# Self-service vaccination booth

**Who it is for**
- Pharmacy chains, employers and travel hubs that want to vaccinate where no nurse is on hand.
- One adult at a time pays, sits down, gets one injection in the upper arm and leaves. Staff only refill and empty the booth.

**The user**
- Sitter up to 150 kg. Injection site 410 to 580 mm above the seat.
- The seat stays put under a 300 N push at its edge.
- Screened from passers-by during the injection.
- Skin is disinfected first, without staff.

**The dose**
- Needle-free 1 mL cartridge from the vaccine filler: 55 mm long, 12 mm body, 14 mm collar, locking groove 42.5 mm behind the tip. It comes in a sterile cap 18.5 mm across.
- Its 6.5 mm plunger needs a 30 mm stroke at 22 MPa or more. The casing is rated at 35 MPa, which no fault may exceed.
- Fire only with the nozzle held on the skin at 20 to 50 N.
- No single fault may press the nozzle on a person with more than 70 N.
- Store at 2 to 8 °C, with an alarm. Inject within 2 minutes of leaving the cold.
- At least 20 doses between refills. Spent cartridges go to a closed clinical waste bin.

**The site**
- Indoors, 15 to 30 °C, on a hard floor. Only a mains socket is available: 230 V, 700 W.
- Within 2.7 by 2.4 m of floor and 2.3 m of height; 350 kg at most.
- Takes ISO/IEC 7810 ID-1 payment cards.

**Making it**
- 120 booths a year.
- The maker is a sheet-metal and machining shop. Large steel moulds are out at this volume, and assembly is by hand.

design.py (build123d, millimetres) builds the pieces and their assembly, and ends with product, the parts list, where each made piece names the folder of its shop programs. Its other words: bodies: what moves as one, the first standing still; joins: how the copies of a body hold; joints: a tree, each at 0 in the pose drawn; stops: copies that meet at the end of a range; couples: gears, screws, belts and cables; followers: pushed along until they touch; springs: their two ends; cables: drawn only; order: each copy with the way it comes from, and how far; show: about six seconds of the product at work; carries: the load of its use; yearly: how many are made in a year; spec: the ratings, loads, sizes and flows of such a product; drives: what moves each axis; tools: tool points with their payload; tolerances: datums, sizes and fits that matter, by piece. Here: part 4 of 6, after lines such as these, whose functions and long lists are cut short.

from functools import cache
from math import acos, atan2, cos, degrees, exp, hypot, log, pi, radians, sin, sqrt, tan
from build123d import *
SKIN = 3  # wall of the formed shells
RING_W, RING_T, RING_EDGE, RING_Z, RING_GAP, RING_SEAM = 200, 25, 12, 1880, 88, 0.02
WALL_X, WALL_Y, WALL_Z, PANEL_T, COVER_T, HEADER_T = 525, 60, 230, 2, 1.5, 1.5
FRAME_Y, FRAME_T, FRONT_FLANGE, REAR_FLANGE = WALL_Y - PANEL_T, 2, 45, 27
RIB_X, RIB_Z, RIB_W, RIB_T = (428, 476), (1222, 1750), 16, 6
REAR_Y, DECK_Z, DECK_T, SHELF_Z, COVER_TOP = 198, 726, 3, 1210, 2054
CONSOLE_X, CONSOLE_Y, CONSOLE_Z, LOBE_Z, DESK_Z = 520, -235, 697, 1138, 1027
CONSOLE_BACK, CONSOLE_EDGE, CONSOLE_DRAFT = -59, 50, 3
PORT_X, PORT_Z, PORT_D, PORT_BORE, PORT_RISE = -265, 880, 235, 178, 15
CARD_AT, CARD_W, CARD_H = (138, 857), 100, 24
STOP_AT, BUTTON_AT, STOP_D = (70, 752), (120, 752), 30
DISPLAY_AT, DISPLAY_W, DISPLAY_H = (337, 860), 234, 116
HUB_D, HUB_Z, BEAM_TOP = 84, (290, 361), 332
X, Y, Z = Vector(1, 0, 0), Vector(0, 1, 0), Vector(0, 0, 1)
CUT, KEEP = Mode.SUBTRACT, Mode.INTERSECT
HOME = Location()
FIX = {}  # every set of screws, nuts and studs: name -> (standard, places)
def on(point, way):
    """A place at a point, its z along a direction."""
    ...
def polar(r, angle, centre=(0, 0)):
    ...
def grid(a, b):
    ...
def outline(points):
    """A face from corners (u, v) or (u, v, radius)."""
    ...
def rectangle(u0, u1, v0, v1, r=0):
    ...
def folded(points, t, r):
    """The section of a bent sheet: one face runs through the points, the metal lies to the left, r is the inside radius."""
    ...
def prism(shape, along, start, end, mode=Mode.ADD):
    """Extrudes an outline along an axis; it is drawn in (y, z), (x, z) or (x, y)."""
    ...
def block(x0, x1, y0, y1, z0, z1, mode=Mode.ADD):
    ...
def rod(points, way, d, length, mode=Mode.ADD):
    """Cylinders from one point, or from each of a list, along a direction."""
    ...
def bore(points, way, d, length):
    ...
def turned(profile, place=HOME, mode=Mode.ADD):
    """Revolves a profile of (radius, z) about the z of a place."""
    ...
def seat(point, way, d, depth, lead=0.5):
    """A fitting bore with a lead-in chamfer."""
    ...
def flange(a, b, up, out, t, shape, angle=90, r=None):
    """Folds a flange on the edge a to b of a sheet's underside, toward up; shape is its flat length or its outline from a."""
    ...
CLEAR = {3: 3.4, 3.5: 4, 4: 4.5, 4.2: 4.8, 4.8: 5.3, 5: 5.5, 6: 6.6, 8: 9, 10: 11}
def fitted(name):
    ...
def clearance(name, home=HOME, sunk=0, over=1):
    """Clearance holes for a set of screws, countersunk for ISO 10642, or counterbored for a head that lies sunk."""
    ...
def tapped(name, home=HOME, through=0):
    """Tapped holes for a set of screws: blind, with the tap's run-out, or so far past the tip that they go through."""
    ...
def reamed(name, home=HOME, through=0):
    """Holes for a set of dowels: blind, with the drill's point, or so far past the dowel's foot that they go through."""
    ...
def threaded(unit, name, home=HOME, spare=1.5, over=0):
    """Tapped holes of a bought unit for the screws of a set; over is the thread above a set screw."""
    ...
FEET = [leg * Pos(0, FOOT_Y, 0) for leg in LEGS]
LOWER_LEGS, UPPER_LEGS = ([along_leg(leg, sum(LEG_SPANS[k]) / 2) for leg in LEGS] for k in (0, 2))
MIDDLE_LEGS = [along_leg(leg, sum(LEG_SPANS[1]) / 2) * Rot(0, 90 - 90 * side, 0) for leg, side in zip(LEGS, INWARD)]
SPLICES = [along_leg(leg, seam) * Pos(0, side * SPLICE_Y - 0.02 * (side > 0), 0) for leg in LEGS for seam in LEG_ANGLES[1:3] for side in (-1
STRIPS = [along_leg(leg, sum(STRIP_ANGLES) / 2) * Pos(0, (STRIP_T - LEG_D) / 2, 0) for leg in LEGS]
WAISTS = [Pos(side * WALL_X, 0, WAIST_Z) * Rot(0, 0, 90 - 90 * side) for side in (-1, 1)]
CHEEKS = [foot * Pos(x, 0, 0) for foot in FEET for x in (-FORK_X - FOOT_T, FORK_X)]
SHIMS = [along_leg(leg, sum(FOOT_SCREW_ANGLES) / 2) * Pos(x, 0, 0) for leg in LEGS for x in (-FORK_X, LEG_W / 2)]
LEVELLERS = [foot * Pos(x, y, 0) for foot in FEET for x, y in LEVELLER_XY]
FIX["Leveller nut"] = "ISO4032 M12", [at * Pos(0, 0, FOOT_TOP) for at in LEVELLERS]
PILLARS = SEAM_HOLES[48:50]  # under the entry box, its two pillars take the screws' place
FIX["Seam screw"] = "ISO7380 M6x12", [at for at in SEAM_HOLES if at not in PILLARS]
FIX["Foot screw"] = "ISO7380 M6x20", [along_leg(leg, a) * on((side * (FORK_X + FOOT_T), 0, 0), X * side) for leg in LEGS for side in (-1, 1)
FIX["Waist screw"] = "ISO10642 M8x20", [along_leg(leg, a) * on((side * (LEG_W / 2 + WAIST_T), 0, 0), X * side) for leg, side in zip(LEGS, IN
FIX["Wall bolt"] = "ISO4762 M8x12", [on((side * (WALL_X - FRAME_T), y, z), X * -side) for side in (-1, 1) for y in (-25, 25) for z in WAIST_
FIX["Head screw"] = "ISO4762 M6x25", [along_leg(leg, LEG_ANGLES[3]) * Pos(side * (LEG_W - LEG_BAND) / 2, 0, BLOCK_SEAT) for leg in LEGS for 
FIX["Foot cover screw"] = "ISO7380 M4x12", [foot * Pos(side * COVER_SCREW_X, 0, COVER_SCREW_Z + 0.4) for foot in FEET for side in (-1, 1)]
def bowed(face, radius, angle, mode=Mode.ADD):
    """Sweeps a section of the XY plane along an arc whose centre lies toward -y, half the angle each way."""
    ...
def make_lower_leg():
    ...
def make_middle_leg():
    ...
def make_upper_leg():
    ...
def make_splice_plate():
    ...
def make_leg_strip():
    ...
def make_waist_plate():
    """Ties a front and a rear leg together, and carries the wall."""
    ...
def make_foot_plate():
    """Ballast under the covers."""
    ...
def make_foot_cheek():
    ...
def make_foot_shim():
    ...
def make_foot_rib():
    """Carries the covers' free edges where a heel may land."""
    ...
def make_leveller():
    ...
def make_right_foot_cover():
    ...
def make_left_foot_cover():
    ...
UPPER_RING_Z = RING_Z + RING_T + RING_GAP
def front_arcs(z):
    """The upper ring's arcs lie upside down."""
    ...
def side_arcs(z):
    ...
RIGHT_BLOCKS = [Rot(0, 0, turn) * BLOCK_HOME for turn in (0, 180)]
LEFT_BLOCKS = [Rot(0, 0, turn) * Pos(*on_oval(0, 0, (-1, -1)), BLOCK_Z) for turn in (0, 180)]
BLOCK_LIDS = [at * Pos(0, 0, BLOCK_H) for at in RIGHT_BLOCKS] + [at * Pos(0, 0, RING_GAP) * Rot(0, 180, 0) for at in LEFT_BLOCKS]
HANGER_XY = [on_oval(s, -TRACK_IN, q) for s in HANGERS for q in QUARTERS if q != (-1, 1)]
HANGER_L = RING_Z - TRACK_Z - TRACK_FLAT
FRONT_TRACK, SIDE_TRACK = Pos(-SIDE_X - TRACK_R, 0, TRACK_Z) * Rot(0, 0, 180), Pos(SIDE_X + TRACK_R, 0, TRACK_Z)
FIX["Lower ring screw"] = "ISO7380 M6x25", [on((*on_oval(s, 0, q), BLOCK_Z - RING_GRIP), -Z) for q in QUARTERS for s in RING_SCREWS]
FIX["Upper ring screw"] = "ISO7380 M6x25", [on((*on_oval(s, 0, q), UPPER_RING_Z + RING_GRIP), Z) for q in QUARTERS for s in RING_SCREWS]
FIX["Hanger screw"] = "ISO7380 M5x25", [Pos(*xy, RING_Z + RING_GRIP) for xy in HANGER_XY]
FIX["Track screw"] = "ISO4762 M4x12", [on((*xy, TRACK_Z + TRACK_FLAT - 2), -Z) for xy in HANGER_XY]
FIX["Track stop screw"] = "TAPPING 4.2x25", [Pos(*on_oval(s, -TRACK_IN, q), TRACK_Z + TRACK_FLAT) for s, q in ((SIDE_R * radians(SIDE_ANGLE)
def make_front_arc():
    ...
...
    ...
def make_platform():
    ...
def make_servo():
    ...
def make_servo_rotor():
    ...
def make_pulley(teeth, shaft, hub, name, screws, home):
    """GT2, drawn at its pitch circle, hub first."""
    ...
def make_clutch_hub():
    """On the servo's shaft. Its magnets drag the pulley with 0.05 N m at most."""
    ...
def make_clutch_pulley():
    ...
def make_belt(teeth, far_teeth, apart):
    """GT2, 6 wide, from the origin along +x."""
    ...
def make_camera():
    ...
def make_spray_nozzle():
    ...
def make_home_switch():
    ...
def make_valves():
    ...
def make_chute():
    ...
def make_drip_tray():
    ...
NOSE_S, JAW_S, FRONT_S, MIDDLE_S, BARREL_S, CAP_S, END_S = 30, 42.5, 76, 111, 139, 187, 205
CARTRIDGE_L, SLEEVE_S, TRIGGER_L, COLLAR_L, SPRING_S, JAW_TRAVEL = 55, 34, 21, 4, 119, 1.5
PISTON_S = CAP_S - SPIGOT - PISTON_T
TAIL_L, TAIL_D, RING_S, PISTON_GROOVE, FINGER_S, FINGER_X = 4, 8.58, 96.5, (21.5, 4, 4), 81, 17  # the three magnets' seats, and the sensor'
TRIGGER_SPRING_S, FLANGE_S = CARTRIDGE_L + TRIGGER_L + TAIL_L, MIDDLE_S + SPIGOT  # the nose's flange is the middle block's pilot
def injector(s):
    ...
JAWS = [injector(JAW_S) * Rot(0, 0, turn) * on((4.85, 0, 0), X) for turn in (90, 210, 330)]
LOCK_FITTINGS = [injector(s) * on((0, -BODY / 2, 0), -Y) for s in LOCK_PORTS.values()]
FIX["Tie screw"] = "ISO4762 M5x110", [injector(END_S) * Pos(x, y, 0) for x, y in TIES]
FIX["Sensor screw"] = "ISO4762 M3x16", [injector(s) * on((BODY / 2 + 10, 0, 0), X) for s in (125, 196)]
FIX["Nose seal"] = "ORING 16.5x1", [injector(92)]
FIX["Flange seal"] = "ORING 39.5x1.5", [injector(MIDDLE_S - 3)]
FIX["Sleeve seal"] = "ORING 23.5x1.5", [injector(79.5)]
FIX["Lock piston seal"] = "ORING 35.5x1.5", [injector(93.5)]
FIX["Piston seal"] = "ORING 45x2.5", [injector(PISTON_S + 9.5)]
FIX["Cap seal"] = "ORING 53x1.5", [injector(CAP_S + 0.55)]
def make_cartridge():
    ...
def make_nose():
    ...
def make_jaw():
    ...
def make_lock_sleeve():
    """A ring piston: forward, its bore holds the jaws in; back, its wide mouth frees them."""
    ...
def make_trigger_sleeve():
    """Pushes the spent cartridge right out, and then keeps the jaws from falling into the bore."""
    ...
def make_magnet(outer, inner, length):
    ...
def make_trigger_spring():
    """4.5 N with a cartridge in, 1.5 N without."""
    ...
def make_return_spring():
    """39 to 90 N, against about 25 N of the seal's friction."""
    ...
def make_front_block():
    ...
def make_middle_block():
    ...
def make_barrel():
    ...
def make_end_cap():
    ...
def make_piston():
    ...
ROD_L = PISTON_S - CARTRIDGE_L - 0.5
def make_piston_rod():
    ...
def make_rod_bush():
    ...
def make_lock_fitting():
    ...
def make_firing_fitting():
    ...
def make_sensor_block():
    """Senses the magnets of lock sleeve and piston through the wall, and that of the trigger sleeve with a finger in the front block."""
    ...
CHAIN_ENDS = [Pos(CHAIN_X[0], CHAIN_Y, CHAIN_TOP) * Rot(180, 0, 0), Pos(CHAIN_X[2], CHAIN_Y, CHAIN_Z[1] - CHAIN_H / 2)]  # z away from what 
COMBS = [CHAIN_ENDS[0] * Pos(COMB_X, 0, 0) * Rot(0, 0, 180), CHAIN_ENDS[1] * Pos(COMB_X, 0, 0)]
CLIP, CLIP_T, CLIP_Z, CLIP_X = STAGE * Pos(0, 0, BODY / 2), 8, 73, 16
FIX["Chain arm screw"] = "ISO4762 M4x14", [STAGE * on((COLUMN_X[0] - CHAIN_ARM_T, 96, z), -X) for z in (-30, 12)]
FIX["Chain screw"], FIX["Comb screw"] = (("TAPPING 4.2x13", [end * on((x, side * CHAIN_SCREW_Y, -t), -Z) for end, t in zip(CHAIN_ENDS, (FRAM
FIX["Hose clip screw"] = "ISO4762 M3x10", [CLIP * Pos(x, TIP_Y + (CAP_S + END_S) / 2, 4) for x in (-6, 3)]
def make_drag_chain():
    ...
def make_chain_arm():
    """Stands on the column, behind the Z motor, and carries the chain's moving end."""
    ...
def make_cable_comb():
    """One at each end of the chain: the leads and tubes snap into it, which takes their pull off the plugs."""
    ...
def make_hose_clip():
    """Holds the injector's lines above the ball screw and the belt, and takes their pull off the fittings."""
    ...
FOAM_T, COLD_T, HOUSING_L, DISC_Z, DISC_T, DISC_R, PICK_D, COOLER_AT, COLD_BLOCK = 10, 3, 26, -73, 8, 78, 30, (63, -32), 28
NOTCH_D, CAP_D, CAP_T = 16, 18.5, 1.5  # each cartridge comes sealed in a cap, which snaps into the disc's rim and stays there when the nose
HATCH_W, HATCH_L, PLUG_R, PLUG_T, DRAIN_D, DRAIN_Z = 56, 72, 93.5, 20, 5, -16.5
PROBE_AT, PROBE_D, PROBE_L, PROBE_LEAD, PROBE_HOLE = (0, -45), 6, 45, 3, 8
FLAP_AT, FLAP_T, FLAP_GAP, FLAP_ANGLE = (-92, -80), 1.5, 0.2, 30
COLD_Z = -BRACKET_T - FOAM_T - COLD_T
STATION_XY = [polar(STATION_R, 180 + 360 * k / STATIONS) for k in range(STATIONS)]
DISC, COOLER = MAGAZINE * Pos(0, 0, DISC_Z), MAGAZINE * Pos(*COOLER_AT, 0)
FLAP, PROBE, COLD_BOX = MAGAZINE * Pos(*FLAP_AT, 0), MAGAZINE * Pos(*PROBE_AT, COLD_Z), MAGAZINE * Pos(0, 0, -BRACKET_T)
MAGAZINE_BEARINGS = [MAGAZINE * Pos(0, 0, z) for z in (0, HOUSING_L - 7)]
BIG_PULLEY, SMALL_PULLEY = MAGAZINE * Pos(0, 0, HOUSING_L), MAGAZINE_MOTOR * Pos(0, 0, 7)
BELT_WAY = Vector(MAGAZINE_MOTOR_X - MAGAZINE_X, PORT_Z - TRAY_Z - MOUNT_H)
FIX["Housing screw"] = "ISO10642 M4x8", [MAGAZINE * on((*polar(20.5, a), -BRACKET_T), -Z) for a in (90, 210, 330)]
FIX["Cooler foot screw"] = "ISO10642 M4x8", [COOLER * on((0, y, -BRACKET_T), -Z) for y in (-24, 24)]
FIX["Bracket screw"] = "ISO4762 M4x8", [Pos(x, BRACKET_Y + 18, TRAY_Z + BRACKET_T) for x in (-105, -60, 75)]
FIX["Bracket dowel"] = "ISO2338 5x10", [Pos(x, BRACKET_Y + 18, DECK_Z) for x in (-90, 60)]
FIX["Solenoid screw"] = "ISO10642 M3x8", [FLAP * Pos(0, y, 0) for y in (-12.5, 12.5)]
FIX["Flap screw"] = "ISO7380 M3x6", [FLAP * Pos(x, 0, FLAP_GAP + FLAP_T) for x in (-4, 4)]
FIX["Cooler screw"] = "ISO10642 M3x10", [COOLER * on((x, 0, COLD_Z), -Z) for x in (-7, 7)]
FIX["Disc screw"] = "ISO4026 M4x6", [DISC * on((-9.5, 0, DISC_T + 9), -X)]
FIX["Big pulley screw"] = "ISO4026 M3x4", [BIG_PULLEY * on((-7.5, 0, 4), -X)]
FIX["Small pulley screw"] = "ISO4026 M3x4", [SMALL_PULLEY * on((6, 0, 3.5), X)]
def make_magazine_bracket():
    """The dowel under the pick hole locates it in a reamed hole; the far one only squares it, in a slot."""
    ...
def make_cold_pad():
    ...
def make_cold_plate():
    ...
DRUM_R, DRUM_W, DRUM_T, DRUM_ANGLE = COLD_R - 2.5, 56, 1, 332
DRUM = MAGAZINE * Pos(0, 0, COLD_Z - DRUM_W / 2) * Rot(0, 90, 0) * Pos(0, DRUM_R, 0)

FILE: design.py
def make_cold_drum():
    """Carries the plate's cold round the cartridges, so that the plate needn't run below freezing; it is open under the box's hatch."""
    with BuildPart() as p:
        bowed(Face.make_rect(DRUM_W, DRUM_T), DRUM_R, DRUM_ANGLE)
    return p.part


COLD_BOX_PROFILE = [(0, -85), (COLD_R + 8.5, -85, 6), (COLD_R + 10, 0), (COLD_R - 0.2, 0), (COLD_R - 1.5, -75, 3), (0, -75)]


def hatch(play=0):
    """The window in the top of the cold box, as long as a capped cartridge."""
    return rectangle(-HATCH_W / 2 - play, HATCH_W / 2 + play, -HATCH_L - play, play - FOAM_T, 4)


def hatch_core():
    return Solid.extrude_taper(Plane.XZ.offset(COLD_R - 8) * outline(hatch()), -Y * 60, -1)


def make_cold_box():
    """Filled through the hatch in its top; condensate runs down its draft to the notch in its rim."""
    with BuildPart() as p:
        turned(COLD_BOX_PROFILE)
        add(hatch_core(), mode=CUT)
        end = DRAIN_Z + BRACKET_T - DRAIN_D / 2
        prism([(-DRAIN_D / 2 - 0.3, 0), (-DRAIN_D / 2, end, DRAIN_D / 2 - 0.1), (DRAIN_D / 2, end, DRAIN_D / 2 - 0.1), (DRAIN_D / 2 + 0.3, 0)], "y", 0, 2 * COLD_R, CUT)
    return p.part


def make_cold_plug():
    """Foam, squeezed into the hatch; it stands proud, so that fingers can pull it."""
    with BuildPart() as p:
        prism(hatch(0.7), "y", -PLUG_R - PLUG_T, -PLUG_R)
    return p.part


def make_probe():
    """Stands among the cartridges, wholly inside the insulation; its collar gives the lead's heat to the cold plate."""
    with BuildPart() as p:
        turned([(0, -PROBE_L), (PROBE_D / 2, -PROBE_L, 1), (PROBE_D / 2, -6), (6, -6), (6, 0), (0, 0)])
    return p.part


def make_flap():
    """Shuts the pick hole but for the moment of a pick."""
    reach = Vector(STATION_XY[0]) - Vector(FLAP_AT)
    with BuildPart() as p:
        with BuildSketch(Plane.XY.offset(FLAP_GAP)):
            Circle(9)
            with Locations(reach):
                Circle(PICK_D / 2 + 4)
            with Locations(Pos(reach / 2) * Rot(0, 0, degrees(atan2(reach.Y, reach.X)))):
                Rectangle(reach.length, 14)
        extrude(amount=FLAP_T)
        clearance("Flap screw", FLAP)
    return p.part


def make_flap_solenoid():
    with BuildPart() as p:
        turned([(0, -25), (16, -25), (16, -BRACKET_T), (7.55, -BRACKET_T), (7.55, -10.9), (9.05, -10.9), (9.05, -18.1), (0, -18.1)])
        threaded("Flap solenoid", "Solenoid screw", FLAP)
    return p.part


def make_flap_armature():
    with BuildPart() as p:
        turned([(0, -18), (9, -18), (9, -11), (7.5, -11), (7.5, FLAP_GAP), (0, FLAP_GAP)])
        threaded("Flap armature", "Flap screw", FLAP)
    return p.part


def make_cooler():
    with BuildPart() as p:
        block(-30, 30, -30, 30, 0, 45)
        for x in range(-24, 25, 8):
            block(x - 2, x + 2, -30, 30, 8, 30, CUT)
        bore((0, 0, 45), -Z, 54, 3)
        rod((0, 0, 0), -Z, COLD_BLOCK, BRACKET_T + FOAM_T)
        for name in ("Cooler screw", "Cooler foot screw"):
            threaded("Cooler", name, COOLER)
    return p.part


def make_bearing_housing():
    end, r = HOUSING_L, SEAT_D / 2
    with BuildPart() as p:
        turned([(r + 0.5, 0), (26, 0), (26, 5), (15, 5), (15, end - 0.5), (14.5, end), (r + 0.5, end), (r, end - 0.5), (r, end - 7), (9, end - 7), (9, 7), (r, 7), (r, 0.5)])
        tapped("Housing screw", MAGAZINE, through=1)
    return p.part


SHAFT_SPAN, SHAFT_FLATS = (DISC_Z + 2, HOUSING_L + 16), ((DISC_Z + DISC_T + 4, DISC_Z + DISC_T + 14), (HOUSING_L + 1, HOUSING_L + 9))


def make_magazine_shaft():
    z0, z1 = SHAFT_SPAN
    with BuildPart() as p:
        turned([(0, z0), (3.5, z0), (3.99, z0 + 0.5), (3.99, DISC_Z + DISC_T + 16), (5.5, DISC_Z + DISC_T + 16), (5.5, 0), (JOURNAL_D / 2, 0), (JOURNAL_D / 2, z1 - 0.5), (3.5, z1), (0, z1)])
        for a, b in SHAFT_FLATS:
            block(-5, -3.5, -5, 5, a, b, CUT)
    return p.part


def make_magazine_disc():
    r, end = DISC_R, DISC_T + 16
    with BuildPart() as p:
        turned([(4.5, 0), (r - 0.5, 0), (r, 0.5), (r, DISC_T), (10, DISC_T), (10, end - 0.5), (9.5, end), (4.5, end), (4, end - 0.5), (4, 0.5)])
        bore([(x, y, 0) for x, y in STATION_XY], Z, NOTCH_D, DISC_T)
        bore((0, 0, DISC_T + 9), -X, 4, 10)
    return p.part


def make_cartridge_cap():
    """Seals the orifice and all that touches the skin, from the filler until the pick."""
    r, rim, end = NOTCH_D / 2, CAP_D / 2, DISC_T + CAP_T
    with BuildPart() as p:
        turned([(0, -CAP_T), (rim, -CAP_T), (rim, 0), (r, 0), (r, DISC_T), (rim, DISC_T), (rim, end), (6.9, end), (6.9, 2), (4.9, 0), (0, 0)])
    return p.part


# ---------------------------------------------------------------- fascia and shutter, behind the console's face but for the shutter's front
FASCIA_Y, FASCIA_T = -221, 3
SHUTTER_Y, SHUTTER_T, SHUTTER_W, SHUTTER_Z, SHUTTER_TRAVEL = -214.5, 3, 215, (768, 1008), 185
FLAG_Z, FLAG_L, FLAG_W = 800, 14, (16, 22)  # a steel dovetail in the shutter's edge, for its guard switch
SHUTTER_X = PORT_X + 7.5
GUIDE_L, GUIDE_D, GUIDE_H, GUIDE_LAP = 424, 24, 16, 5
GUIDE_X, GUIDE_Y = SHUTTER_X + SHUTTER_TRAVEL / 2, FASCIA_Y + FASCIA_T
GROOVE_L, GROOVE_W, GROOVE_Y = SHUTTER_W + SHUTTER_TRAVEL + 1.7, SHUTTER_T + 0.5, SHUTTER_Y + SHUTTER_T / 2 - GUIDE_Y
GUIDES = [Pos(GUIDE_X, GUIDE_Y, z) * Rot(0, turn, 0) for z, turn in ((SHUTTER_Z[0] + GUIDE_LAP, 0), (SHUTTER_Z[1] - GUIDE_LAP + 0.3, 180))]
MODULE, PINION_TEETH, RACK_Z, RACK_W, RACK_BACK, BACKLASH = 1, 20, 989, 8, 10, 0.1
PINION_R = MODULE * PINION_TEETH / 2
RACK = Pos(SHUTTER_X, SHUTTER_Y + SHUTTER_T, RACK_Z)
FLAG = RACK * Pos(-SHUTTER_W / 2, 0, FLAG_Z - RACK_Z)
SHUTTER_SEAM = (PORT_X - SHUTTER_X, PORT_Z - 95 - RACK_Z, PORT_Z + 95 - RACK_Z)  # the upright line across the port: x, and from z to z
RACK_GAPS = [GUIDE_X - SHUTTER_X + pi * MODULE * k for k in range(-63, 5)]
PINION = along_y(GUIDE_X, SHUTTER_Y + SHUTTER_T + 0.5, RACK_Z - PINION_R)
GEARMOTOR = Plane((GUIDE_X, GUIDE_Y + GUIDE_D + 3, RACK_Z - PINION_R), X, -Y).location
READER, DISPLAY = (Pos(x, FASCIA_Y, z) for x, z in (CARD_AT, DISPLAY_AT))
STOP_BUTTON, SEAT_BUTTON = (on((x, FASCIA_Y, z), -Y) for x, z in (STOP_AT, BUTTON_AT))
PORT_GUARD, GUARD_T, GUARD_GAP, GUARD_SLOT = Pos(PORT_X, GUIDE_Y + GUIDE_D, PORT_Z), 3, 1, (48, 88)  # its slot just lets the nose be aimed
GUARD_W, GUARD_H, GUARD_TAB, GUARD_TABS = 200, 196, 30, (-85, 60)
SHELL_POSTS, LID_PINS, POST_STUD_L = [(-402, 1000), (90, 925), (430, 936)], [(-330, 1056), (280, 960)], 25  # the fascia holds the shell's top and the lid's front
LONG_STUDS, LID_PIN_PLACES = ([on((x, CONSOLE_Y + SKIN, z), Y) for x, z in spots] for spots in (SHELL_POSTS, LID_PINS))
LID_PIN_PLACES.append(on((0, CONSOLE_BACK, LATCH_Z), Y))
SWITCH_L, SWITCH_W = 46, 12  # each guard switch looks along its x: at the two doors, at the shut shutter and at the lid's pin
GUARD_SWITCHES = [*[Pos(x, DOOR_FACE - 6, DECK_Z) * Rot(0, 0, 90) for x in (60, -60)], Plane((SHUTTER_X - SHUTTER_W / 2 - 3, GUIDE_Y, FLAG_Z), X, Y).location,
                  Plane((LID_PINS[0][0] + 6, GUIDE_Y, LID_PINS[0][1]), -X, Y).location]
FIX["Guard switch screw"] = "ISO7380 M3x8", [at * on((x, 0, -3), -Z) for at in GUARD_SWITCHES for x in (-40, -26)]
FIX["Post nut"] = "ISO4032 M5", [on((x, GUIDE_Y, z), Y) for x, z in SHELL_POSTS]
FIX["Fascia screw"] = "ISO4762 M4x8", [Pos(x, FASCIA_Y + 21, TRAY_Z + FASCIA_T) for x in (-360, -160, 200, 440)]
FIX["Guide screw"] = "ISO7380 M4x16", [guide * on((x, -FASCIA_T, -10.5), -Y) for guide in GUIDES for x in (-195, -50, 50, 195)]
FIX["Hanger plate screw"] = "ISO7380 M4x12", [GUIDES[1] * on((x, GUIDE_D + 3, -10.5), Y) for x in (-12, 12)]
FIX["Guard screw"] = "ISO7380 M4x12", [on((PORT_X + x, GUIDE_Y + GUIDE_D + GUARD_T, (guide * Pos(0, 0, -10.5)).position.Z), Y) for guide in GUIDES for x in GUARD_TABS]
FIX["Gearmotor screw"] = "ISO10642 M3x8", [GEARMOTOR * Pos(x, 0, 3) for x in (-8.5, 8.5)]
FIX["Pinion screw"] = "ISO4026 M3x4", [PINION * on((5.5, 0, 12), X)]
FIX["Rack screw"] = "ISO7380 M3x10", [RACK * on((x, -SHUTTER_T, 5.7), -Y) for x in (-90, 0, 90)]
FIX["Liner screw"] = "ISO7380 M4x12", [on((x, GUIDE_Y, z), Y) for x, z in (polar(99, a, (PORT_X, PORT_Z)) for a in (45, 135, 225, 315))]
FIX["Reader screw"] = "ISO7380 M3x8", [READER * on((x, FASCIA_T, z), Y) for x, z in grid(70, 38)]
FIX["Display screw"] = "ISO7380 M3x8", [DISPLAY * on((x, FASCIA_T, z), Y) for x, z in grid(200, 90)]


def make_tray():
    with BuildPart() as p:
        prism([(-470, -208, 12), (470, -208, 12), (470, -168, 10), (110, -120, 30), (110, 150, 10), (-470, 150, 10)], "z", DECK_Z, TRAY_Z)
        prism(rectangle(CHUTE_X + 1 - CHUTE_W / 2, CHUTE_X + CHUTE_W / 2 - 1, CHUTE_Y - CHUTE_D / 2 + 1, CHUTE_Y + CHUTE_D / 2 - 1, 4), "z", DECK_Z, TRAY_Z, CUT)
        for window in (rectangle(-270, -30, -85, 25, 15), rectangle(-350, -100, 78, 130, 15)):
            prism(window, "z", DECK_Z, TRAY_Z, CUT)
        for name in ("Tray screw", "Mount screw", "Short switch screw", "Valve screw"):
            clearance(name)
        for name in ("X rail screw", "Chute screw", "Drip tray screw", "Bracket screw", "Fascia screw"):
            tapped(name, through=2)
        for name in ("Mount dowel", "Bracket dowel", "Rail pin"):
            reamed(name, through=1)
        for x, y, _ in (at.position for at in FIX["Tension screw"][1]):
            r = CLEAR[4] / 2
            prism(rectangle(x - MOUNT_SLOT - r, x + MOUNT_SLOT + r, y - r, y + r, r), "z", DECK_Z, TRAY_Z, CUT)
    return p.part


def make_fascia():
    low, left, right = TRAY_Z + 2 * FASCIA_T, -420, 468
    with BuildPart() as p:
        prism([(left, low), (right, low), (right, 950, 20), (310, 950, 20), (295, 974, 8), (265, 974, 8), (250, 950, 20), (106, 950, 20), (52, 1021, 8),
               (-230, 1021, 20), (-265, 1070, 8), (-350, 1070, 8), (left, 1015, 8)], "y", FASCIA_Y, GUIDE_Y)
        flange((left, FASCIA_Y, low), (right, FASCIA_Y, low), Y, -Z, FASCIA_T, 24)
        bore((PORT_X, FASCIA_Y, PORT_Z), Y, LINER_BORE, FASCIA_T)
        for (x, z), w, h in ((CARD_AT, 42, 13), (DISPLAY_AT, 80, 28)):
            prism(rectangle(x - w, x + w, z - h, z + h, 2), "y", FASCIA_Y, GUIDE_Y, CUT)
        bore([(x, FASCIA_Y, z) for x, z in (STOP_AT, BUTTON_AT)], Y, 22.5, FASCIA_T)  # 22 mm control holes
        bore([(x, FASCIA_Y, z) for x, z in SHELL_POSTS + LID_PINS], Y, 6, FASCIA_T)
        for name in ("Fascia screw", "Guide screw", "Liner screw", "Reader screw", "Display screw", "Guard switch screw"):
            clearance(name)
    return p.part


def make_port_liner():
    inner, spigot, back = LINER_BORE / 2, LINER_D / 2, CONSOLE_Y - FASCIA_Y
    with BuildPart() as p:
        turned([(inner, back), (106, back), (106, -3.5), (spigot - BARB, -3.5), (spigot - BARB, BARB_Z), (spigot, BARB_Z), (spigot, 5.2), (spigot - 0.8, 6), (inner, 6)])
        tapped("Liner screw", PORT, through=3)
    return p.part


def make_port_guard():
    """Stands close behind the shutter, on four tabs; clear, for the camera."""
    (w, h), front, edge = (size / 2 for size in GUARD_SLOT), SHUTTER_Y + SHUTTER_T + GUARD_GAP - GUIDE_Y - GUIDE_D, GUARD_H / 2 - 2 * GUARD_T
    with BuildPart() as p:
        prism([(-GUARD_W / 2, -edge), (GUARD_W / 2, -edge, 8), (GUARD_W / 2, 55, 8), (GUARD_TABS[1] + GUARD_TAB / 2 + 2, edge), (-GUARD_W / 2, edge)], "y", front, front + GUARD_T)
        prism(rectangle(-w, w, -h, h, 16), "y", front, 0, CUT)
        for x in GUARD_TABS:
            for side, z in ((-1, SHUTTER_Z[0]), (1, SHUTTER_Z[1])):
                tab = folded([(front, side * edge), (front, side * GUARD_H / 2), (0, side * GUARD_H / 2), (0, z + side * 12 - PORT_Z)][::-side], GUARD_T, GUARD_T)
                prism(tab, "x", x - GUARD_TAB / 2, x + GUARD_TAB / 2)
        clearance("Guard screw", PORT_GUARD)
    return p.part

def make_guard_switch():
    with BuildPart() as p:
        block(-SWITCH_L, 0, -SWITCH_W / 2, SWITCH_W / 2, 0, SWITCH_W)
        threaded("Guard switch", "Guard switch screw", GUARD_SWITCHES[0])
    return p.part


def make_post_spacer():
    with BuildPart() as p:
        turned(rectangle(2.65, 5, 1, FASCIA_Y - CONSOLE_Y - SKIN))
    return p.part


def dovetail(play=0):
    neck, root = (w / 2 + play for w in FLAG_W)
    return outline([(0, -neck), (FLAG_L + play, -root, 2), (FLAG_L + play, root, 2), (0, neck)])


def make_shutter_flag():
    with BuildPart() as p:
        prism(dovetail(), "y", -SHUTTER_T, 0)
    return p.part


def make_shutter():
    """Smoked polycarbonate: grey to the eye and clear to the camera's infrared, so that the stage aims at the arm while the port is shut."""
    with BuildPart() as p:
        prism(rectangle(-SHUTTER_W / 2, SHUTTER_W / 2, SHUTTER_Z[0] - RACK_Z, SHUTTER_Z[1] - RACK_Z, 2), "y", -SHUTTER_T, 0)
        block(SHUTTER_SEAM[0] - 0.5, SHUTTER_SEAM[0] + 0.5, -SHUTTER_T, 0.3 - SHUTTER_T, *SHUTTER_SEAM[1:], CUT)
        prism(Pos(-SHUTTER_W / 2, FLAG_Z - RACK_Z) * dovetail(0.05), "y", -SHUTTER_T, 0, CUT)
        clearance("Rack screw", RACK)
    return p.part


def make_shutter_guide():
    """The ends of its groove are the shutter's stops."""
    with BuildPart() as p:
        block(-GUIDE_L / 2, GUIDE_L / 2, 0, GUIDE_D, -GUIDE_H, 0)
        prism(rectangle(-GROOVE_L / 2, GROOVE_L / 2, GROOVE_Y - GROOVE_W / 2, GROOVE_Y + GROOVE_W / 2, GROOVE_W / 2), "z", -GUIDE_LAP, 0, CUT)
        tapped("Guide screw", GUIDES[1])
        tapped("Hanger plate screw", GUIDES[1])
        for guide in GUIDES:
            tapped("Guard screw", guide)
    return p.part


def make_rack():
    slope, root, tip = tan(radians(20)), 1.25 * MODULE, -MODULE
    half = pi * MODULE / 4 + BACKLASH / 2
    teeth = [corner for x in RACK_GAPS for corner in ((x - half + tip * slope, tip), (x - half + root * slope, root), (x + half - root * slope, root), (x + half - tip * slope, tip))]
    with BuildPart() as p:
        prism([(-SHUTTER_W / 2, tip), *teeth, (SHUTTER_W / 2, tip), (SHUTTER_W / 2, RACK_BACK), (-SHUTTER_W / 2, RACK_BACK)], "y", 0, RACK_W)
        tapped("Rack screw", RACK, through=2)
    return p.part


def gear_outline(teeth):
    """Involute teeth, one of them on +x."""
    pitch, pressure = MODULE * teeth / 2, radians(20)
    base, root, tip = pitch * cos(pressure), pitch - 1.25 * MODULE, pitch + MODULE

    def half_angle(r):
        roll = acos(min(base / r, 1))
        return degrees((pi * MODULE / 2 - BACKLASH) / (2 * pitch) + tan(pressure) - pressure - tan(roll) + roll)

    radii = [root, base, (base + pitch) / 2, pitch, (pitch + tip) / 2, tip]
    edges, step = [], 360 / teeth
    for k in range(teeth):
        up, down = ([polar(r, k * step + side * half_angle(r)) for r in radii[::-side]] for side in (-1, 1))
        edges += [Edge.make_line(*up[:2]), Edge.make_spline([Vector(q) for q in up[1:]]), Edge.make_line(up[-1], down[0]), Edge.make_spline([Vector(q) for q in down[:-1]]),
                  Edge.make_line(*down[-2:]), Edge.make_line(down[-1], polar(root, (k + 1) * step - half_angle(root)))]
    return Face(Wire(edges))


def make_pinion():
    with BuildPart() as p:
        prism(gear_outline(PINION_TEETH), "z", 0, RACK_W)
        rod((0, 0, 0), Z, 12, 16)
        seat((0, 0, 16), -Z, 4, 16, 0.3)
        bore((0, 0, 12), X, 3, 6)
    return p.part


def make_motor_hanger():
    with BuildPart() as p:
        prism([(-19, -15, 12), (19, -15, 12), (19, 40, 3), (-19, 40, 3)], "z", 0, 3)
        bore((0, 0, 0), Z, 7.2, 3)
        for name in ("Gearmotor screw", "Hanger plate screw"):
            clearance(name, GEARMOTOR)
    return p.part


def make_gearmotor():
    """Its worm can't be driven back, so that a palm can't slide the shutter."""
    with BuildPart() as p:
        prism(rectangle(-14, 28, -15, 15, 3), "z", -24, 0)
        rod((28, 0, -12), X, 24, 40)
        rod((0, 0, 0), Z, 7, 2.5)
        turned([(0, 3), (2.03, 3), (2.03, -5.9), (5.05, -5.9), (5.05, -12.1), (0, -12.1)], mode=CUT)
        threaded("Gearmotor", "Gearmotor screw", GEARMOTOR, 1)
    return p.part


def make_gearmotor_shaft():
    with BuildPart() as p:
        turned([(0, -12), (5, -12), (5, -6), (2, -6), (2, 19), (0, 19)])
        block(1.5, 3, -3, 3, 4, 19, CUT)
    return p.part


def make_card_reader():
    w, h = CARD_W / 2 - 0.5, CARD_H / 2 - 0.5
    with BuildPart() as p:
        prism(rectangle(-w, w, -h, h, h), "y", CONSOLE_Y - FASCIA_Y - 1, 0)
        block(-54, 54, -9, 0, -24, 24)
        block(-41, 41, 0, 80, -12, 12)
        block(-27.5, 27.5, -20, 50, -0.6, 0.6, CUT)  # ISO 7810 ID-1 card
        threaded("Card reader", "Reader screw", READER)
    return p.part


def make_display():
    w, h = DISPLAY_W / 2, DISPLAY_H / 2
    with BuildPart() as p:
        prism(rectangle(0.5 - w, w - 0.5, 0.5 - h, h - 0.5, 4), "y", CONSOLE_Y - FASCIA_Y, 0)
        block(-w - 5, w + 5, -9, 0, -h - 5, h + 5)
        threaded("Display", "Display screw", DISPLAY)
    return p.part


def copies(piece, places):
    return [place * piece for place in places]


HANGER_PLACES = [Pos(*xy, RING_Z - HANGER_L) for xy in HANGER_XY]
RIBS = [Pos(side * x, -WALL_Y, sum(RIB_Z) / 2) for side in (-1, 1) for x in RIB_X]
BONDED_STUDS = [on((x, CONSOLE_BACK, z), Y) for x, z in SHELL_STUDS]
STRIKES = [on((side * LATCH_X, CONSOLE_BACK, LATCH_Z), Y) for side in (-1, 1)]
SPACERS = [at * Pos(0, 0, -FRAME_T - ENTRY_GAP) for at in FIX["Entry screw"][1]]
CAP_SPACERS = [at * Pos(0, 0, -FRAME_T) * Rot(180, 0, 0) for at in FIX["Cap screw"][1]]
SWIVEL_BUSHES = [HUB * Pos(0, 0, -BUSH_FLANGE), HUB * Pos(0, 0, HUB_H + BUSH_FLANGE) * Rot(180, 0, 0)]
CARTRIDGE_CAPS = [DISC * Pos(x, y, 0) for x, y in STATION_XY]
CARTRIDGES = [injector(0)] + CARTRIDGE_CAPS[1:]
BEARINGS = [X_BEARING, *Y_BEARINGS, *MAGAZINE_BEARINGS]
Y_TEETH, MAGAZINE_TEETH, Z_SCREW_L = 30, (80, 16), 111
MAGAZINE_BELT = BIG_PULLEY * Rot(0, 0, degrees(atan2(BELT_WAY.Y, BELT_WAY.X)))

if __name__ == "__main__":
    assembly = Compound(children=[
        *copies(make_lower_leg(), LOWER_LEGS),  # Lower leg
        *copies(make_middle_leg(), MIDDLE_LEGS),  # Middle leg
        *copies(make_upper_leg(), UPPER_LEGS),  # Upper leg
        *copies(make_splice_plate(), SPLICES),  # Splice plate
        *copies(make_leg_strip(), STRIPS),  # Leg strip
        *copies(make_waist_plate(), WAISTS),  # Waist plate
        *copies(make_foot_plate(), FEET),  # Foot plate
        *copies(make_foot_cheek(), CHEEKS),  # Foot cheek
        *copies(make_foot_shim(), SHIMS),  # Foot shim
        *copies(make_foot_rib(), FEET),  # Foot rib
        *copies(make_leveller(), LEVELLERS),  # Leveller
        *copies(make_right_foot_cover(), FEET),  # Right foot cover
        *copies(make_left_foot_cover(), FEET),  # Left foot cover
        *copies(make_front_arc(), front_arcs(RING_Z) + front_arcs(UPPER_RING_Z)),  # Front arc
        *copies(make_lower_side_arc(), side_arcs(RING_Z)),  # Lower side arc
        *copies(make_upper_side_arc(), side_arcs(UPPER_RING_Z)),  # Upper side arc
        *copies(make_right_ring_block(), RIGHT_BLOCKS),  # Right ring block
        *copies(make_left_ring_block(), LEFT_BLOCKS),  # Left ring block
        *copies(make_block_lid(), BLOCK_LIDS),  # Block lid
        FRONT_TRACK * make_front_track(),  # Front track-1
        SIDE_TRACK * make_side_track(),  # Side track-1
        *copies(make_hanger(), HANGER_PLACES),  # Hanger
        CURTAIN * make_curtain(),  # Curtain-1
        *copies(make_glider(), GLIDERS),  # Glider
        HOME * make_left_side(),  # Left side-1
        HOME * make_right_side(),  # Right side-1
        HOME * make_floor(),  # Floor-1
        HOME * make_deck(),  # Deck-1
        HOME * make_shelf(),  # Shelf-1
        HOME * make_mid_rail(),  # Mid rail-1
        HOME * make_screen_bracket(),  # Screen bracket-1
        HOME * make_header(),  # Header-1
        *copies(make_header_cap(), CAPS),  # Header cap
        HOME * make_screen_panel(),  # Screen panel-1
        *copies(make_screen_rib(), RIBS),  # Screen rib
        HOME * make_lower_panel(),  # Lower panel-1
        HOME * make_rear_cover(),  # Rear cover-1
        HOME * make_gap_seal(),  # Gap seal-1
        HOME * make_screen(),  # Screen-1
        *copies(make_door(), DOORS),  # Door
        *copies(make_frame_hinge(), HINGES),  # Frame hinge
        *copies(make_door_hinge(), HINGES),  # Door hinge
        *copies(make_lock_body(), LOCKS),  # Lock body
        *copies(make_lock_cam(), LOCKS),  # Lock cam
        *copies(make_fan(), FANS),  # Fan
        ENTRY_FACE * make_entry_box(),  # Entry box-1
        ENTRY_FACE * Pos(0, 0, INLET_Z) * make_mains_inlet(),  # Mains inlet-1
        *copies(make_entry_pillar(), PILLARS),  # Entry pillar
        *copies(make_spacer(), SPACERS),  # Spacer
        *copies(make_cap_spacer(), CAP_SPACERS),  # Cap spacer
        on(ENTRY_CABLE, -X) * make_mains_grommet(),  # Mains grommet-1
        on(ENTRY_CABLE - X * (ENTRY_GAP + COVER_T + 0.25), X) * make_mains_grommet(),  # Mains grommet-2
        on((*CABLE_HOLE, DECK_Z), -Z) * make_deck_grommet(50),  # Deck grommet-1
        on((*MAINS_HOLE, DECK_Z), -Z) * make_deck_grommet(20),  # Small grommet-1
        STOP_BUTTON * make_stop_button(),  # Stop button-1
        SEAT_BUTTON * make_seat_button(),  # Seat button-1
        *copies(make_guard_switch(), GUARD_SWITCHES),  # Guard switch
        COMPRESSOR * make_compressor(),  # Compressor-1
        RECEIVER * make_receiver(),  # Receiver-1
        REGULATOR * make_regulator(),  # Regulator-1
        REGULATOR * on(RELIEF_AT, -X) * make_relief_valve(),  # Relief valve-1
        DOSER * make_doser(),  # Doser-1
        BIN * make_bin_cradle(),  # Bin cradle-1
        BIN * Pos(0, 0, FRAME_T) * make_sharps_bin(),  # Sharps bin-1
        BIN_FLAP * make_bin_flap(),  # Bin flap-1
        COMPUTER * make_computer(),  # Computer-1
        PLATE * make_electronics_plate(),  # Electronics plate-1
        HOME * make_partition(),  # Partition-1
        *copies(make_partition_grommet(), PARTITION_GROMMETS),  # Partition grommet
        *copies(make_drag_chain(), CHAIN_ENDS),  # Drag chain
        STAGE * make_chain_arm(),  # Chain arm-1
        *copies(make_cable_comb(), COMBS),  # Cable comb
        CLIP * make_hose_clip(),  # Hose clip-1
        DIN * make_din_rail(),  # Din rail-1

        din_place("Motion supply") * make_din_unit("Motion supply"),  # Motion supply-1
        din_place("Logic supply") * make_din_unit("Logic supply"),  # Logic supply-1
        din_place("Servo drive") * make_din_unit("Servo drive"),  # Servo drive-1
        din_place("Force transmitter") * make_din_unit("Force transmitter"),  # Force transmitter-1
        din_place("Logger") * make_din_unit("Logger"),  # Logger-1
        din_place("Safety relay") * make_din_unit("Safety relay"),  # Safety relay-1
        din_place("Output module") * make_din_unit("Output module"),  # Output module-1
        din_place("Signal module") * make_din_unit("Signal module"),  # Signal module-1
        din_place("Contactor") * make_din_unit("Contactor"),  # Contactor-1
        din_place("Fuse block") * make_din_unit("Fuse block"),  # Fuse block-1
        din_place("Breaker") * make_din_unit("Breaker"),  # Breaker-1
        din_place("Terminal block") * make_din_unit("Terminal block"),  # Terminal block-1
        BOARD * make_motion_board(),  # Motion board-1
        HOME * make_desk_bracket(),  # Desk bracket-1
        CONSOLE * make_console_shell(),  # Console shell-1
        CONSOLE * make_console_lid(),  # Console lid-1
        *copies(make_bonded_stud(20, 12), BONDED_STUDS),  # Bonded stud
        *copies(make_bonded_stud(15, POST_STUD_L), LONG_STUDS),  # Long stud
        *copies(make_bonded_stud(15, POST_STUD_L), LID_PIN_PLACES),  # Lid pin
        *copies(make_lid_strike(), STRIKES),  # Lid strike
        *copies(make_lid_latch(), LATCHES),  # Lid latch
        *copies(make_latch_pawl(), LATCHES),  # Latch pawl
        *copies(make_post_spacer(), LONG_STUDS),  # Post spacer
        PORT * make_port_ring(),  # Port ring-1
        PORT * make_port_liner(),  # Port liner-1
        PORT_GUARD * make_port_guard(),  # Port guard-1
        RIM * make_seat_rim(),  # Seat rim-1
        *copies(make_rim_plug(), RIM_PLUGS),  # Rim plug
        RIM * make_seat_shell(),  # Seat shell-1
        RIM * make_seat_bolster(),  # Seat bolster-1
        SEAT * make_seat_cushion(),  # Seat cushion-1
        SEAT * make_seat_pan(),  # Seat pan-1
        *copies(make_seat_arm(), [SEAT, SEAT * Rot(0, 0, 180)]),  # Seat arm
        SEAT * make_seat_keel(),  # Seat keel-1
        *copies(make_keel_end(), KEEL_ENDS),  # Keel end
        HUB * make_hub(),  # Hub-1
        *copies(make_swivel_bush(), SWIVEL_BUSHES),  # Swivel bush
        SWIVEL * make_spindle(),  # Spindle-1
        SWIVEL * make_saddle(),  # Saddle-1
        SEAT_RAIL * make_seat_rail(),  # Seat rail-1
        *copies(make_seat_block(), SEAT_BLOCKS),  # Seat block
        *copies(make_seat_damper(), DAMPERS),  # Seat damper
        PLUNGER * make_slide_plunger(),  # Slide plunger-1
        PLUNGER * make_plunger_pin(),  # Plunger pin-1
        BOLT * make_seat_bolt(),  # Seat bolt-1
        BOLT * make_bolt_pin(),  # Bolt pin-1
        HUB * Pos(0, 0, HUB_H) * make_friction_ring(),  # Friction ring-1
        SWIVEL * Pos(0, 0, -SPINDLE_H) * make_hub_cap(),  # Hub cap-1
        BEAM * make_beam(),  # Beam-1
        BEAM_COVER * make_beam_cover(),  # Beam cover-1
        Pos(LIFT_X, POST_Y, BEAM_TOP) * make_beam_guard(),  # Beam guard-1
        POST * make_post(),  # Post-1
        POST * make_safety_bumper(),  # Safety bumper-1
        LIFT_GROMMET * make_lift_grommet(),  # Lift grommet-1
        *copies(make_cross_plate(), CROSS_PLATES),  # Cross plate
        Pos(LIFT_X, SHAFT_Y, FLOOR_Z) * make_lift_base(),  # Lift base-1
        *copies(make_lift_stay(), LIFT_STAYS),  # Lift stay
        *copies(make_lug(LUG_PIN), LUGS),  # Lug
        *copies(make_lug(ACTUATOR_Y - CROSS_Y), POST_LUGS),  # Post lug
        *copies(make_lift_shaft(), LIFT_SHAFTS),  # Lift shaft
        *copies(make_lift_block(), LIFT_BLOCKS),  # Lift block
        ACTUATOR * make_actuator(),  # Actuator-1
        ACTUATOR * make_actuator_rod(),  # Actuator rod-1
        HOME * make_tray(),  # Tray-1
        X_RAIL * make_rail(15, X_RAIL_L),  # X rail-1
        *copies(make_guide_block(15, "X block", "X block screw", X_BLOCKS[0]), X_BLOCKS),  # X block
        *copies(make_rail(12, Z_RAIL_L), Z_RAILS),  # Z rail
        *copies(make_guide_block(12, "Z block", "Z block screw", Z_BLOCKS[0]), Z_BLOCKS),  # Z block
        Y_RAIL * make_rail(12, Y_RAIL_L),  # Y rail-1
        Y_BLOCK * make_guide_block(12, "Y block", "Y block screw", Y_BLOCK),  # Y block-1
        *copies(make_motor_mount(), MOUNTS),  # Motor mount
        X_MOTOR * make_stepper("X motor"),  # X motor-1
        X_MOTOR * make_stepper_rotor(LEAD_D, X_SCREW_L),  # X screw-1
        X_NUT * make_lead_nut("X nut", X_NUT),  # X nut-1
        Z_MOTOR * make_stepper("Z motor"),  # Z motor-1
        Z_MOTOR * make_stepper_rotor(LEAD_D, Z_SCREW_L),  # Z screw-1
        Z_NUT * make_lead_nut("Z nut", Z_NUT),  # Z nut-1
        *copies(make_bearing_inner(), BEARINGS),  # Inner ring
        *copies(make_bearing_outer(), BEARINGS),  # Outer ring
        STAGE * make_carriage(),  # Carriage-1
        X_NUT * make_x_nut_block(),  # X nut block-1
        STAGE * make_column(),  # Column-1
        Z_MOTOR * make_bridge(),  # Bridge-1
        Z_NUT * make_z_nut_block(),  # Z nut block-1
        STAGE * make_slide_plate(),  # Slide plate-1
        BALL_SCREW * make_bearing_block(),  # Bearing block-1
        BALL_SCREW * make_ball_screw(),  # Ball screw-1
        BALL_SCREW * make_bearing_spacer(),  # Bearing spacer-1
        BALL_SCREW * make_ball_nut(),  # Ball nut-1
        BALL_SCREW * make_load_cell(),  # Load cell-1
        BALL_SCREW * make_nut_lug(),  # Nut lug-1
        STAGE * make_brace(),  # Brace-1
        STAGE * make_platform(),  # Platform-1
        SERVO * make_servo(),  # Servo-1
        SERVO * make_servo_rotor(),  # Servo rotor-1
        Y_PULLEYS[0] * make_pulley(Y_TEETH, 6, 16, "Y pulley", "Y pulley screw", Y_PULLEYS[0]),  # Y pulley-1
        Y_PULLEYS[1] * make_clutch_hub(),  # Clutch hub-1
        Y_PULLEYS[1] * make_clutch_pulley(),  # Clutch pulley-1
        Y_PULLEYS[0] * Rot(0, 0, -90) * make_belt(Y_TEETH, Y_TEETH, SERVO_Z - BALL_SCREW_AT[1]),  # Y belt-1
        CAMERA * make_camera(),  # Camera-1
        SPRAY * make_spray_nozzle(),  # Spray nozzle-1
        *copies(make_home_switch(), SWITCHES),  # Home switch
        VALVES * make_valves(),  # Valves-1
        CHUTE * make_chute(),  # Chute-1
        DRIP_TRAY * make_drip_tray(),  # Drip tray-1
        *copies(make_cartridge(), CARTRIDGES),  # Cartridge
        injector(NOSE_S) * make_nose(),  # Nose-1
        *copies(make_jaw(), JAWS),  # Jaw
        injector(SLEEVE_S) * make_lock_sleeve(),  # Lock sleeve-1
        injector(CARTRIDGE_L) * make_trigger_sleeve(),  # Trigger sleeve-1
        injector(CARTRIDGE_L + TRIGGER_L) * make_magnet(13.5, 8.5, TAIL_L),  # Trigger magnet-1
        injector(RING_S) * make_magnet(36, 30.1, 2),  # Lock magnet-1
        injector(PISTON_S + 2) * make_magnet(49, 2 * PISTON_GROOVE[0], PISTON_GROOVE[2]),  # Piston magnet-1
        injector(TRIGGER_SPRING_S) * make_trigger_spring(),  # Trigger spring-1
        injector(FRONT_S) * make_front_block(),  # Front block-1
        injector(MIDDLE_S) * make_middle_block(),  # Middle block-1
        injector(FLANGE_S) * make_rod_bush(),  # Rod bush-1
        injector(SPRING_S) * make_return_spring(),  # Return spring-1
        injector(BARREL_S) * make_barrel(),  # Barrel-1
        injector(PISTON_S) * make_piston(),  # Piston-1
        injector(PISTON_S - ROD_L) * make_piston_rod(),  # Piston rod-1
        injector(CAP_S) * make_end_cap(),  # End cap-1
        *copies(make_lock_fitting(), LOCK_FITTINGS),  # Lock fitting
        injector(END_S) * make_firing_fitting(),  # Firing fitting-1
        injector(0) * make_sensor_block(),  # Sensor block-1
        MAGAZINE * make_magazine_bracket(),  # Magazine bracket-1
        MAGAZINE * make_bearing_housing(),  # Bearing housing-1
        MAGAZINE * make_magazine_shaft(),  # Magazine shaft-1
        MAGAZINE * Pos(0, 0, COLD_Z + COLD_T) * make_cold_pad(),  # Cold pad-1
        MAGAZINE * Pos(0, 0, COLD_Z) * make_cold_plate(),  # Cold plate-1
        DRUM * make_cold_drum(),  # Cold drum-1
        COLD_BOX * make_cold_box(),  # Cold box-1
        COLD_BOX * make_cold_plug(),  # Cold plug-1
        PROBE * make_probe(),  # Probe-1
        MAGAZINE * on((*PROBE_AT, 0), -Z) * make_probe_grommet(),  # Probe grommet-1
        FLAP * make_flap(),  # Flap-1
        FLAP * make_flap_solenoid(),  # Flap solenoid-1
        FLAP * make_flap_armature(),  # Flap armature-1
        COOLER * make_cooler(),  # Cooler-1
        DISC * make_magazine_disc(),  # Magazine disc-1
        *copies(make_cartridge_cap(), CARTRIDGE_CAPS),  # Cartridge cap
        MAGAZINE_MOTOR * make_stepper("Magazine motor"),  # Magazine motor-1
        MAGAZINE_MOTOR * make_stepper_rotor(5, 24, 15),  # Magazine rotor-1
        BIG_PULLEY * make_pulley(MAGAZINE_TEETH[0], 8, 22, "Big pulley", "Big pulley screw", BIG_PULLEY),  # Big pulley-1
        SMALL_PULLEY * make_pulley(MAGAZINE_TEETH[1], 5, 13, "Small pulley", "Small pulley screw", SMALL_PULLEY),  # Small pulley-1
        MAGAZINE_BELT * make_belt(*MAGAZINE_TEETH, BELT_WAY.length),  # Magazine belt-1
        HOME * make_fascia(),  # Fascia-1
        RACK * make_shutter(),  # Shutter-1
        FLAG * make_shutter_flag(),  # Shutter flag-1
        RACK * make_rack(),  # Rack-1
        *copies(make_shutter_guide(), GUIDES),  # Shutter guide
        PINION * make_pinion(),  # Pinion-1
        GEARMOTOR * make_motor_hanger(),  # Motor hanger-1
        GEARMOTOR * make_gearmotor(),  # Gearmotor-1
        GEARMOTOR * make_gearmotor_shaft(),  # Gearmotor shaft-1
        READER * make_card_reader(),  # Card reader-1
        DISPLAY * make_display(),  # Display-1
        *fitted("Seam screw"),  # Seam screw
        *fitted("Foot screw"),  # Foot screw
        *fitted("Waist screw"),  # Waist screw
        *fitted("Wall bolt"),  # Wall bolt
        *fitted("Head screw"),  # Head screw
        *fitted("Foot cover screw"),  # Foot cover screw
        *fitted("Lower ring screw"),  # Lower ring screw
        *fitted("Upper ring screw"),  # Upper ring screw
        *fitted("Hanger screw"),  # Hanger screw
        *fitted("Track screw"),  # Track screw
        *fitted("Screen panel stud"),  # Screen panel stud
        *fitted("Lower panel stud"),  # Lower panel stud
        *fitted("Screen panel nut"),  # Screen panel nut
        *fitted("Lower panel nut"),  # Lower panel nut
        *fitted("Console nut"),  # Console nut
        *fitted("Cap screw"),  # Cap screw
        *fitted("Rear cover screw"),  # Rear cover screw
        *fitted("Screen screw"),  # Screen screw
        *fitted("Computer screw"),  # Computer screw
        *fitted("Entry screw"),  # Entry screw
        *fitted("Entry nut"),  # Entry nut
        *fitted("Frame hinge screw"),  # Frame hinge screw
        *fitted("Door hinge screw"),  # Door hinge screw
        *fitted("Lock screw"),  # Lock screw
        *fitted("Fan screw"),  # Fan screw
        *fitted("Tray screw"),  # Tray screw
        *fitted("Shaft screw"),  # Shaft screw
        *fitted("Floor screw"),  # Floor screw
        *fitted("Plate screw"),  # Plate screw
        *fitted("Rail screw"),  # Rail screw
        *fitted("Rail nut"),  # Rail nut
        *fitted("Standoff"),  # Standoff
        *fitted("Board screw"),  # Board screw
        *fitted("Leveller nut"),  # Leveller nut
        *fitted("Track stop screw"),  # Track stop screw
        *fitted("Frame hinge nut"),  # Frame hinge nut
        *fitted("Door hinge nut"),  # Door hinge nut
        *fitted("Tray nut"),  # Tray nut
        *fitted("Plate nut"),  # Plate nut
        *fitted("Comb screw"),  # Comb screw
        *fitted("Cooler foot screw"),  # Cooler foot screw
        *fitted("Earth stud"),  # Earth stud
        *fitted("Earth nut"),  # Earth nut
        *fitted("Shell screw"),  # Shell screw
        *fitted("Lift block screw"),  # Lift block screw
        *fitted("Actuator bolt"),  # Actuator bolt
        *fitted("Actuator nut"),  # Actuator nut
        *fitted("Hub cap screw"),  # Hub cap screw
        *fitted("Stop pin"),  # Stop pin
        *fitted("X rail screw"),  # X rail screw
        *fitted("Z rail screw"),  # Z rail screw
        *fitted("Y rail screw"),  # Y rail screw
        *fitted("X block screw"),  # X block screw
        *fitted("Z block screw"),  # Z block screw
        *fitted("Y block screw"),  # Y block screw
        *fitted("Mount screw"),  # Mount screw
        *fitted("Motor screw"),  # Motor screw
        *fitted("Lead nut screw"),  # Lead nut screw
        *fitted("X nut block screw"),  # X nut block screw
        *fitted("Z nut block screw"),  # Z nut block screw
        *fitted("Column screw"),  # Column screw
        *fitted("Bridge screw"),  # Bridge screw
        *fitted("Bearing block screw"),  # Bearing block screw
        *fitted("Servo screw"),  # Servo screw
        *fitted("Ball screw nut"),  # Ball screw nut
        *fitted("Cell screw"),  # Cell screw
        *fitted("Ball nut screw"),  # Ball nut screw
        *fitted("Nut lug screw"),  # Nut lug screw
        *fitted("Platform screw"),  # Platform screw
        *fitted("Injector screw"),  # Injector screw
        *fitted("Camera screw"),  # Camera screw
        *fitted("Spray screw"),  # Spray screw
        *fitted("Switch screw"),  # Switch screw
        *fitted("Short switch screw"),  # Short switch screw
        *fitted("Valve screw"),  # Valve screw
        *fitted("Chute screw"),  # Chute screw
        *fitted("Drip tray screw"),  # Drip tray screw
        *fitted("Y pulley screw"),  # Y pulley screw
        *fitted("Tie screw"),  # Tie screw
        *fitted("Sensor screw"),  # Sensor screw
        *fitted("Nose seal"),  # Nose seal
        *fitted("Flange seal"),  # Flange seal
        *fitted("Sleeve seal"),  # Sleeve seal
        *fitted("Lock piston seal"),  # Lock piston seal
        *fitted("Piston seal"),  # Piston seal
        *fitted("Cap seal"),  # Cap seal
        *fitted("Housing screw"),  # Housing screw
        *fitted("Bracket screw"),  # Bracket screw
        *fitted("Cooler screw"),  # Cooler screw
        *fitted("Disc screw"),  # Disc screw
        *fitted("Big pulley screw"),  # Big pulley screw
        *fitted("Small pulley screw"),  # Small pulley screw
        *fitted("Fascia screw"),  # Fascia screw
        *fitted("Guide screw"),  # Guide screw
        *fitted("Hanger plate screw"),  # Hanger plate screw
        *fitted("Guard screw"),  # Guard screw
        *fitted("Gearmotor screw"),  # Gearmotor screw
        *fitted("Pinion screw"),  # Pinion screw
        *fitted("Rack screw"),  # Rack screw
        *fitted("Liner screw"),  # Liner screw
        *fitted("Reader screw"),  # Reader screw
        *fitted("Display screw"),  # Display screw
        *fitted("Latch stud"),  # Latch stud
        *fitted("Latch nut"),  # Latch nut
        *fitted("Partition screw"),  # Partition screw
        *fitted("Partition nut"),  # Partition nut
        *fitted("Post nut"),  # Post nut
        *fitted("Pillar screw"),  # Pillar screw
        *fitted("Guard switch screw"),  # Guard switch screw
        *fitted("Seat block screw"),  # Seat block screw
        *fitted("Seat rail screw"),  # Seat rail screw
        *fitted("Plunger screw"),  # Plunger screw
        *fitted("Beam cover screw"),  # Beam cover screw
        *fitted("Bolt screw"),  # Bolt screw
        *fitted("Tension screw"),  # Tension screw
        *fitted("Mount dowel"),  # Mount dowel
        *fitted("Column dowel"),  # Column dowel
        *fitted("Bridge dowel"),  # Bridge dowel
        *fitted("Bearing block dowel"),  # Bearing block dowel
        *fitted("Bracket dowel"),  # Bracket dowel
        *fitted("Rail pin"),  # Rail pin
        *fitted("Y stop pin"),  # Y stop pin
        *fitted("Chain arm screw"),  # Chain arm screw
        *fitted("Chain screw"),  # Chain screw
        *fitted("Hose clip screw"),  # Hose clip screw
        *fitted("Solenoid screw"),  # Solenoid screw
        *fitted("Flap screw"),  # Flap screw
    ])


# ---------------------------------------------------------------- pieces
WHITE, WHITE_PLASTIC, BLUE, BLACK = "#e8e6df paint", "#e8e6df plastic", "#2c4a7c plastic", "black plastic"
MADE = {  # (material, finish): pieces
    ("aluminium 6063-T6", WHITE): "Lower leg, Middle leg, Upper leg, Front track, Side track",
    ("plywood", WHITE): "Front arc, Lower side arc, Upper side arc",
    ("aluminium 6061-T6", WHITE): "Waist plate, Hanger",
    ("aluminium 6061-T6", "dark grey paint"): "Hub cap",
    ("aluminium 5052-H32", WHITE): "Block lid, Screen panel, Lower panel, Rear cover, Entry box",
    ("aluminium A356", WHITE): "Right ring block, Left ring block",
    ("mild steel S235", WHITE): "Foot plate, Foot cheek, Foot rib, Left side, Right side, Floor, Deck, Shelf, Mid rail, Screen bracket, Header, Door, Bin cradle, Lift base, Lug, "
                                "Post lug, Lift stay, Desk bracket, Seat pan, Hub, Cross plate, Beam cover",
    ("structural steel S355", WHITE): "Seat rim, Seat arm, Seat keel, Keel end, Saddle, Spindle, Beam, Post",
    ("mild steel S235", "zinc steel"): "Splice plate, Electronics plate, Partition",
    ("ABS", WHITE_PLASTIC): "Right foot cover, Left foot cover, Console shell, Console lid, Screen rib, Rim plug, Header cap",
    ("ABS", BLUE): "Seat shell",
    ("acrylic", BLUE): "Leg strip",
    ("PA12", WHITE_PLASTIC): "Chute, Drip tray, Cable comb, Hose clip, Beam guard",
    ("PC", "clear"): "Port guard, Flap",
    ("PC", "#7d7f80 plastic"): "Shutter",
    ("fabric", "#8b919c plastic"): "Curtain",
    ("foam", BLUE): "Seat bolster, Seat cushion",
    ("foam", BLACK): "Cold pad, Cold box, Cold plug",
    ("felt", "felt"): "Friction ring",
    ("rubber EPDM", "black rubber"): "Gap seal",
    ("rubber EPDM", BLUE): "Port ring",
    ("acetal (POM)", BLACK): "Port liner, Shutter guide, Rack, Trigger sleeve",
    ("hardened shaft steel", "steel"): "Lift shaft",
    ("aluminium 6061-T6", "aluminium"): "Tray, Motor mount, Carriage, X nut block, Column, Bridge, Z nut block, Slide plate, Bearing block, Nut lug, Brace, Platform, Front block, "
                                        "Middle block, Barrel, End cap, Piston, Bearing housing, Magazine disc, Cold plate, Motor hanger",
    ("aluminium 5052-H32", "aluminium"): "Magazine bracket, Cold drum, Fascia, Chain arm",
    ("stainless steel 304", "stainless steel"): "Foot shim, Shutter flag, Nose, Piston rod, Magazine shaft, Trigger spring, Return spring",
    ("stainless steel 420", "stainless steel"): "Jaw",
    ("brass C360", "brass"): "Lock sleeve, Pinion",
    ("FR4", "green plastic"): "Motion board",
}
X_DRIVE, Z_DRIVE = (f"NEMA 17 stepper 24 V 1.7 A 0.45 N m with encoder, lead screw Tr8x{lead} and nut" for lead in (8, 2))
BOUGHT = {  # pieces: what is bought, material, finish, grams
    "Leveller": ("levelling foot M12 x 36 with hexagon socket", "steel", "zinc steel", 60),
    "Glider": ("snap-in curtain glider with break-away hook, 20 N", "acetal", WHITE_PLASTIC, 1),
    "Screen": ("open-frame 35 inch touch screen 12 V 45 W, VESA 200", "glass", "#141b30 plastic", 8500),
    "Display": ("open-frame 10 inch touch display 12 V 6 W", "glass", "#141b30 plastic", 480),
    "Card reader": ("insert card reader, USB 5 V 1 W", "ABS", BLACK, 190),
    "Computer": ("fanless kiosk computer 12 V 25 W, VESA 100", "aluminium", "black paint", 1300),
    "Frame hinge, Door hinge": ("cabinet hinge 56 x 50 with stop", "zinc", "black paint", 35),
    "Lock body, Lock cam": ("quarter-turn cam lock 19 mm with key and detent", "zinc", "chrome", 30),
    "Fan": ("fan 120 x 25, 12 V 2 W", "PBT", BLACK, 140),
    "Mains inlet": ("snap-in IEC C14 inlet 250 V 10 A with switch, T5A fuse and terminal boot", "PA6", BLACK, 35),
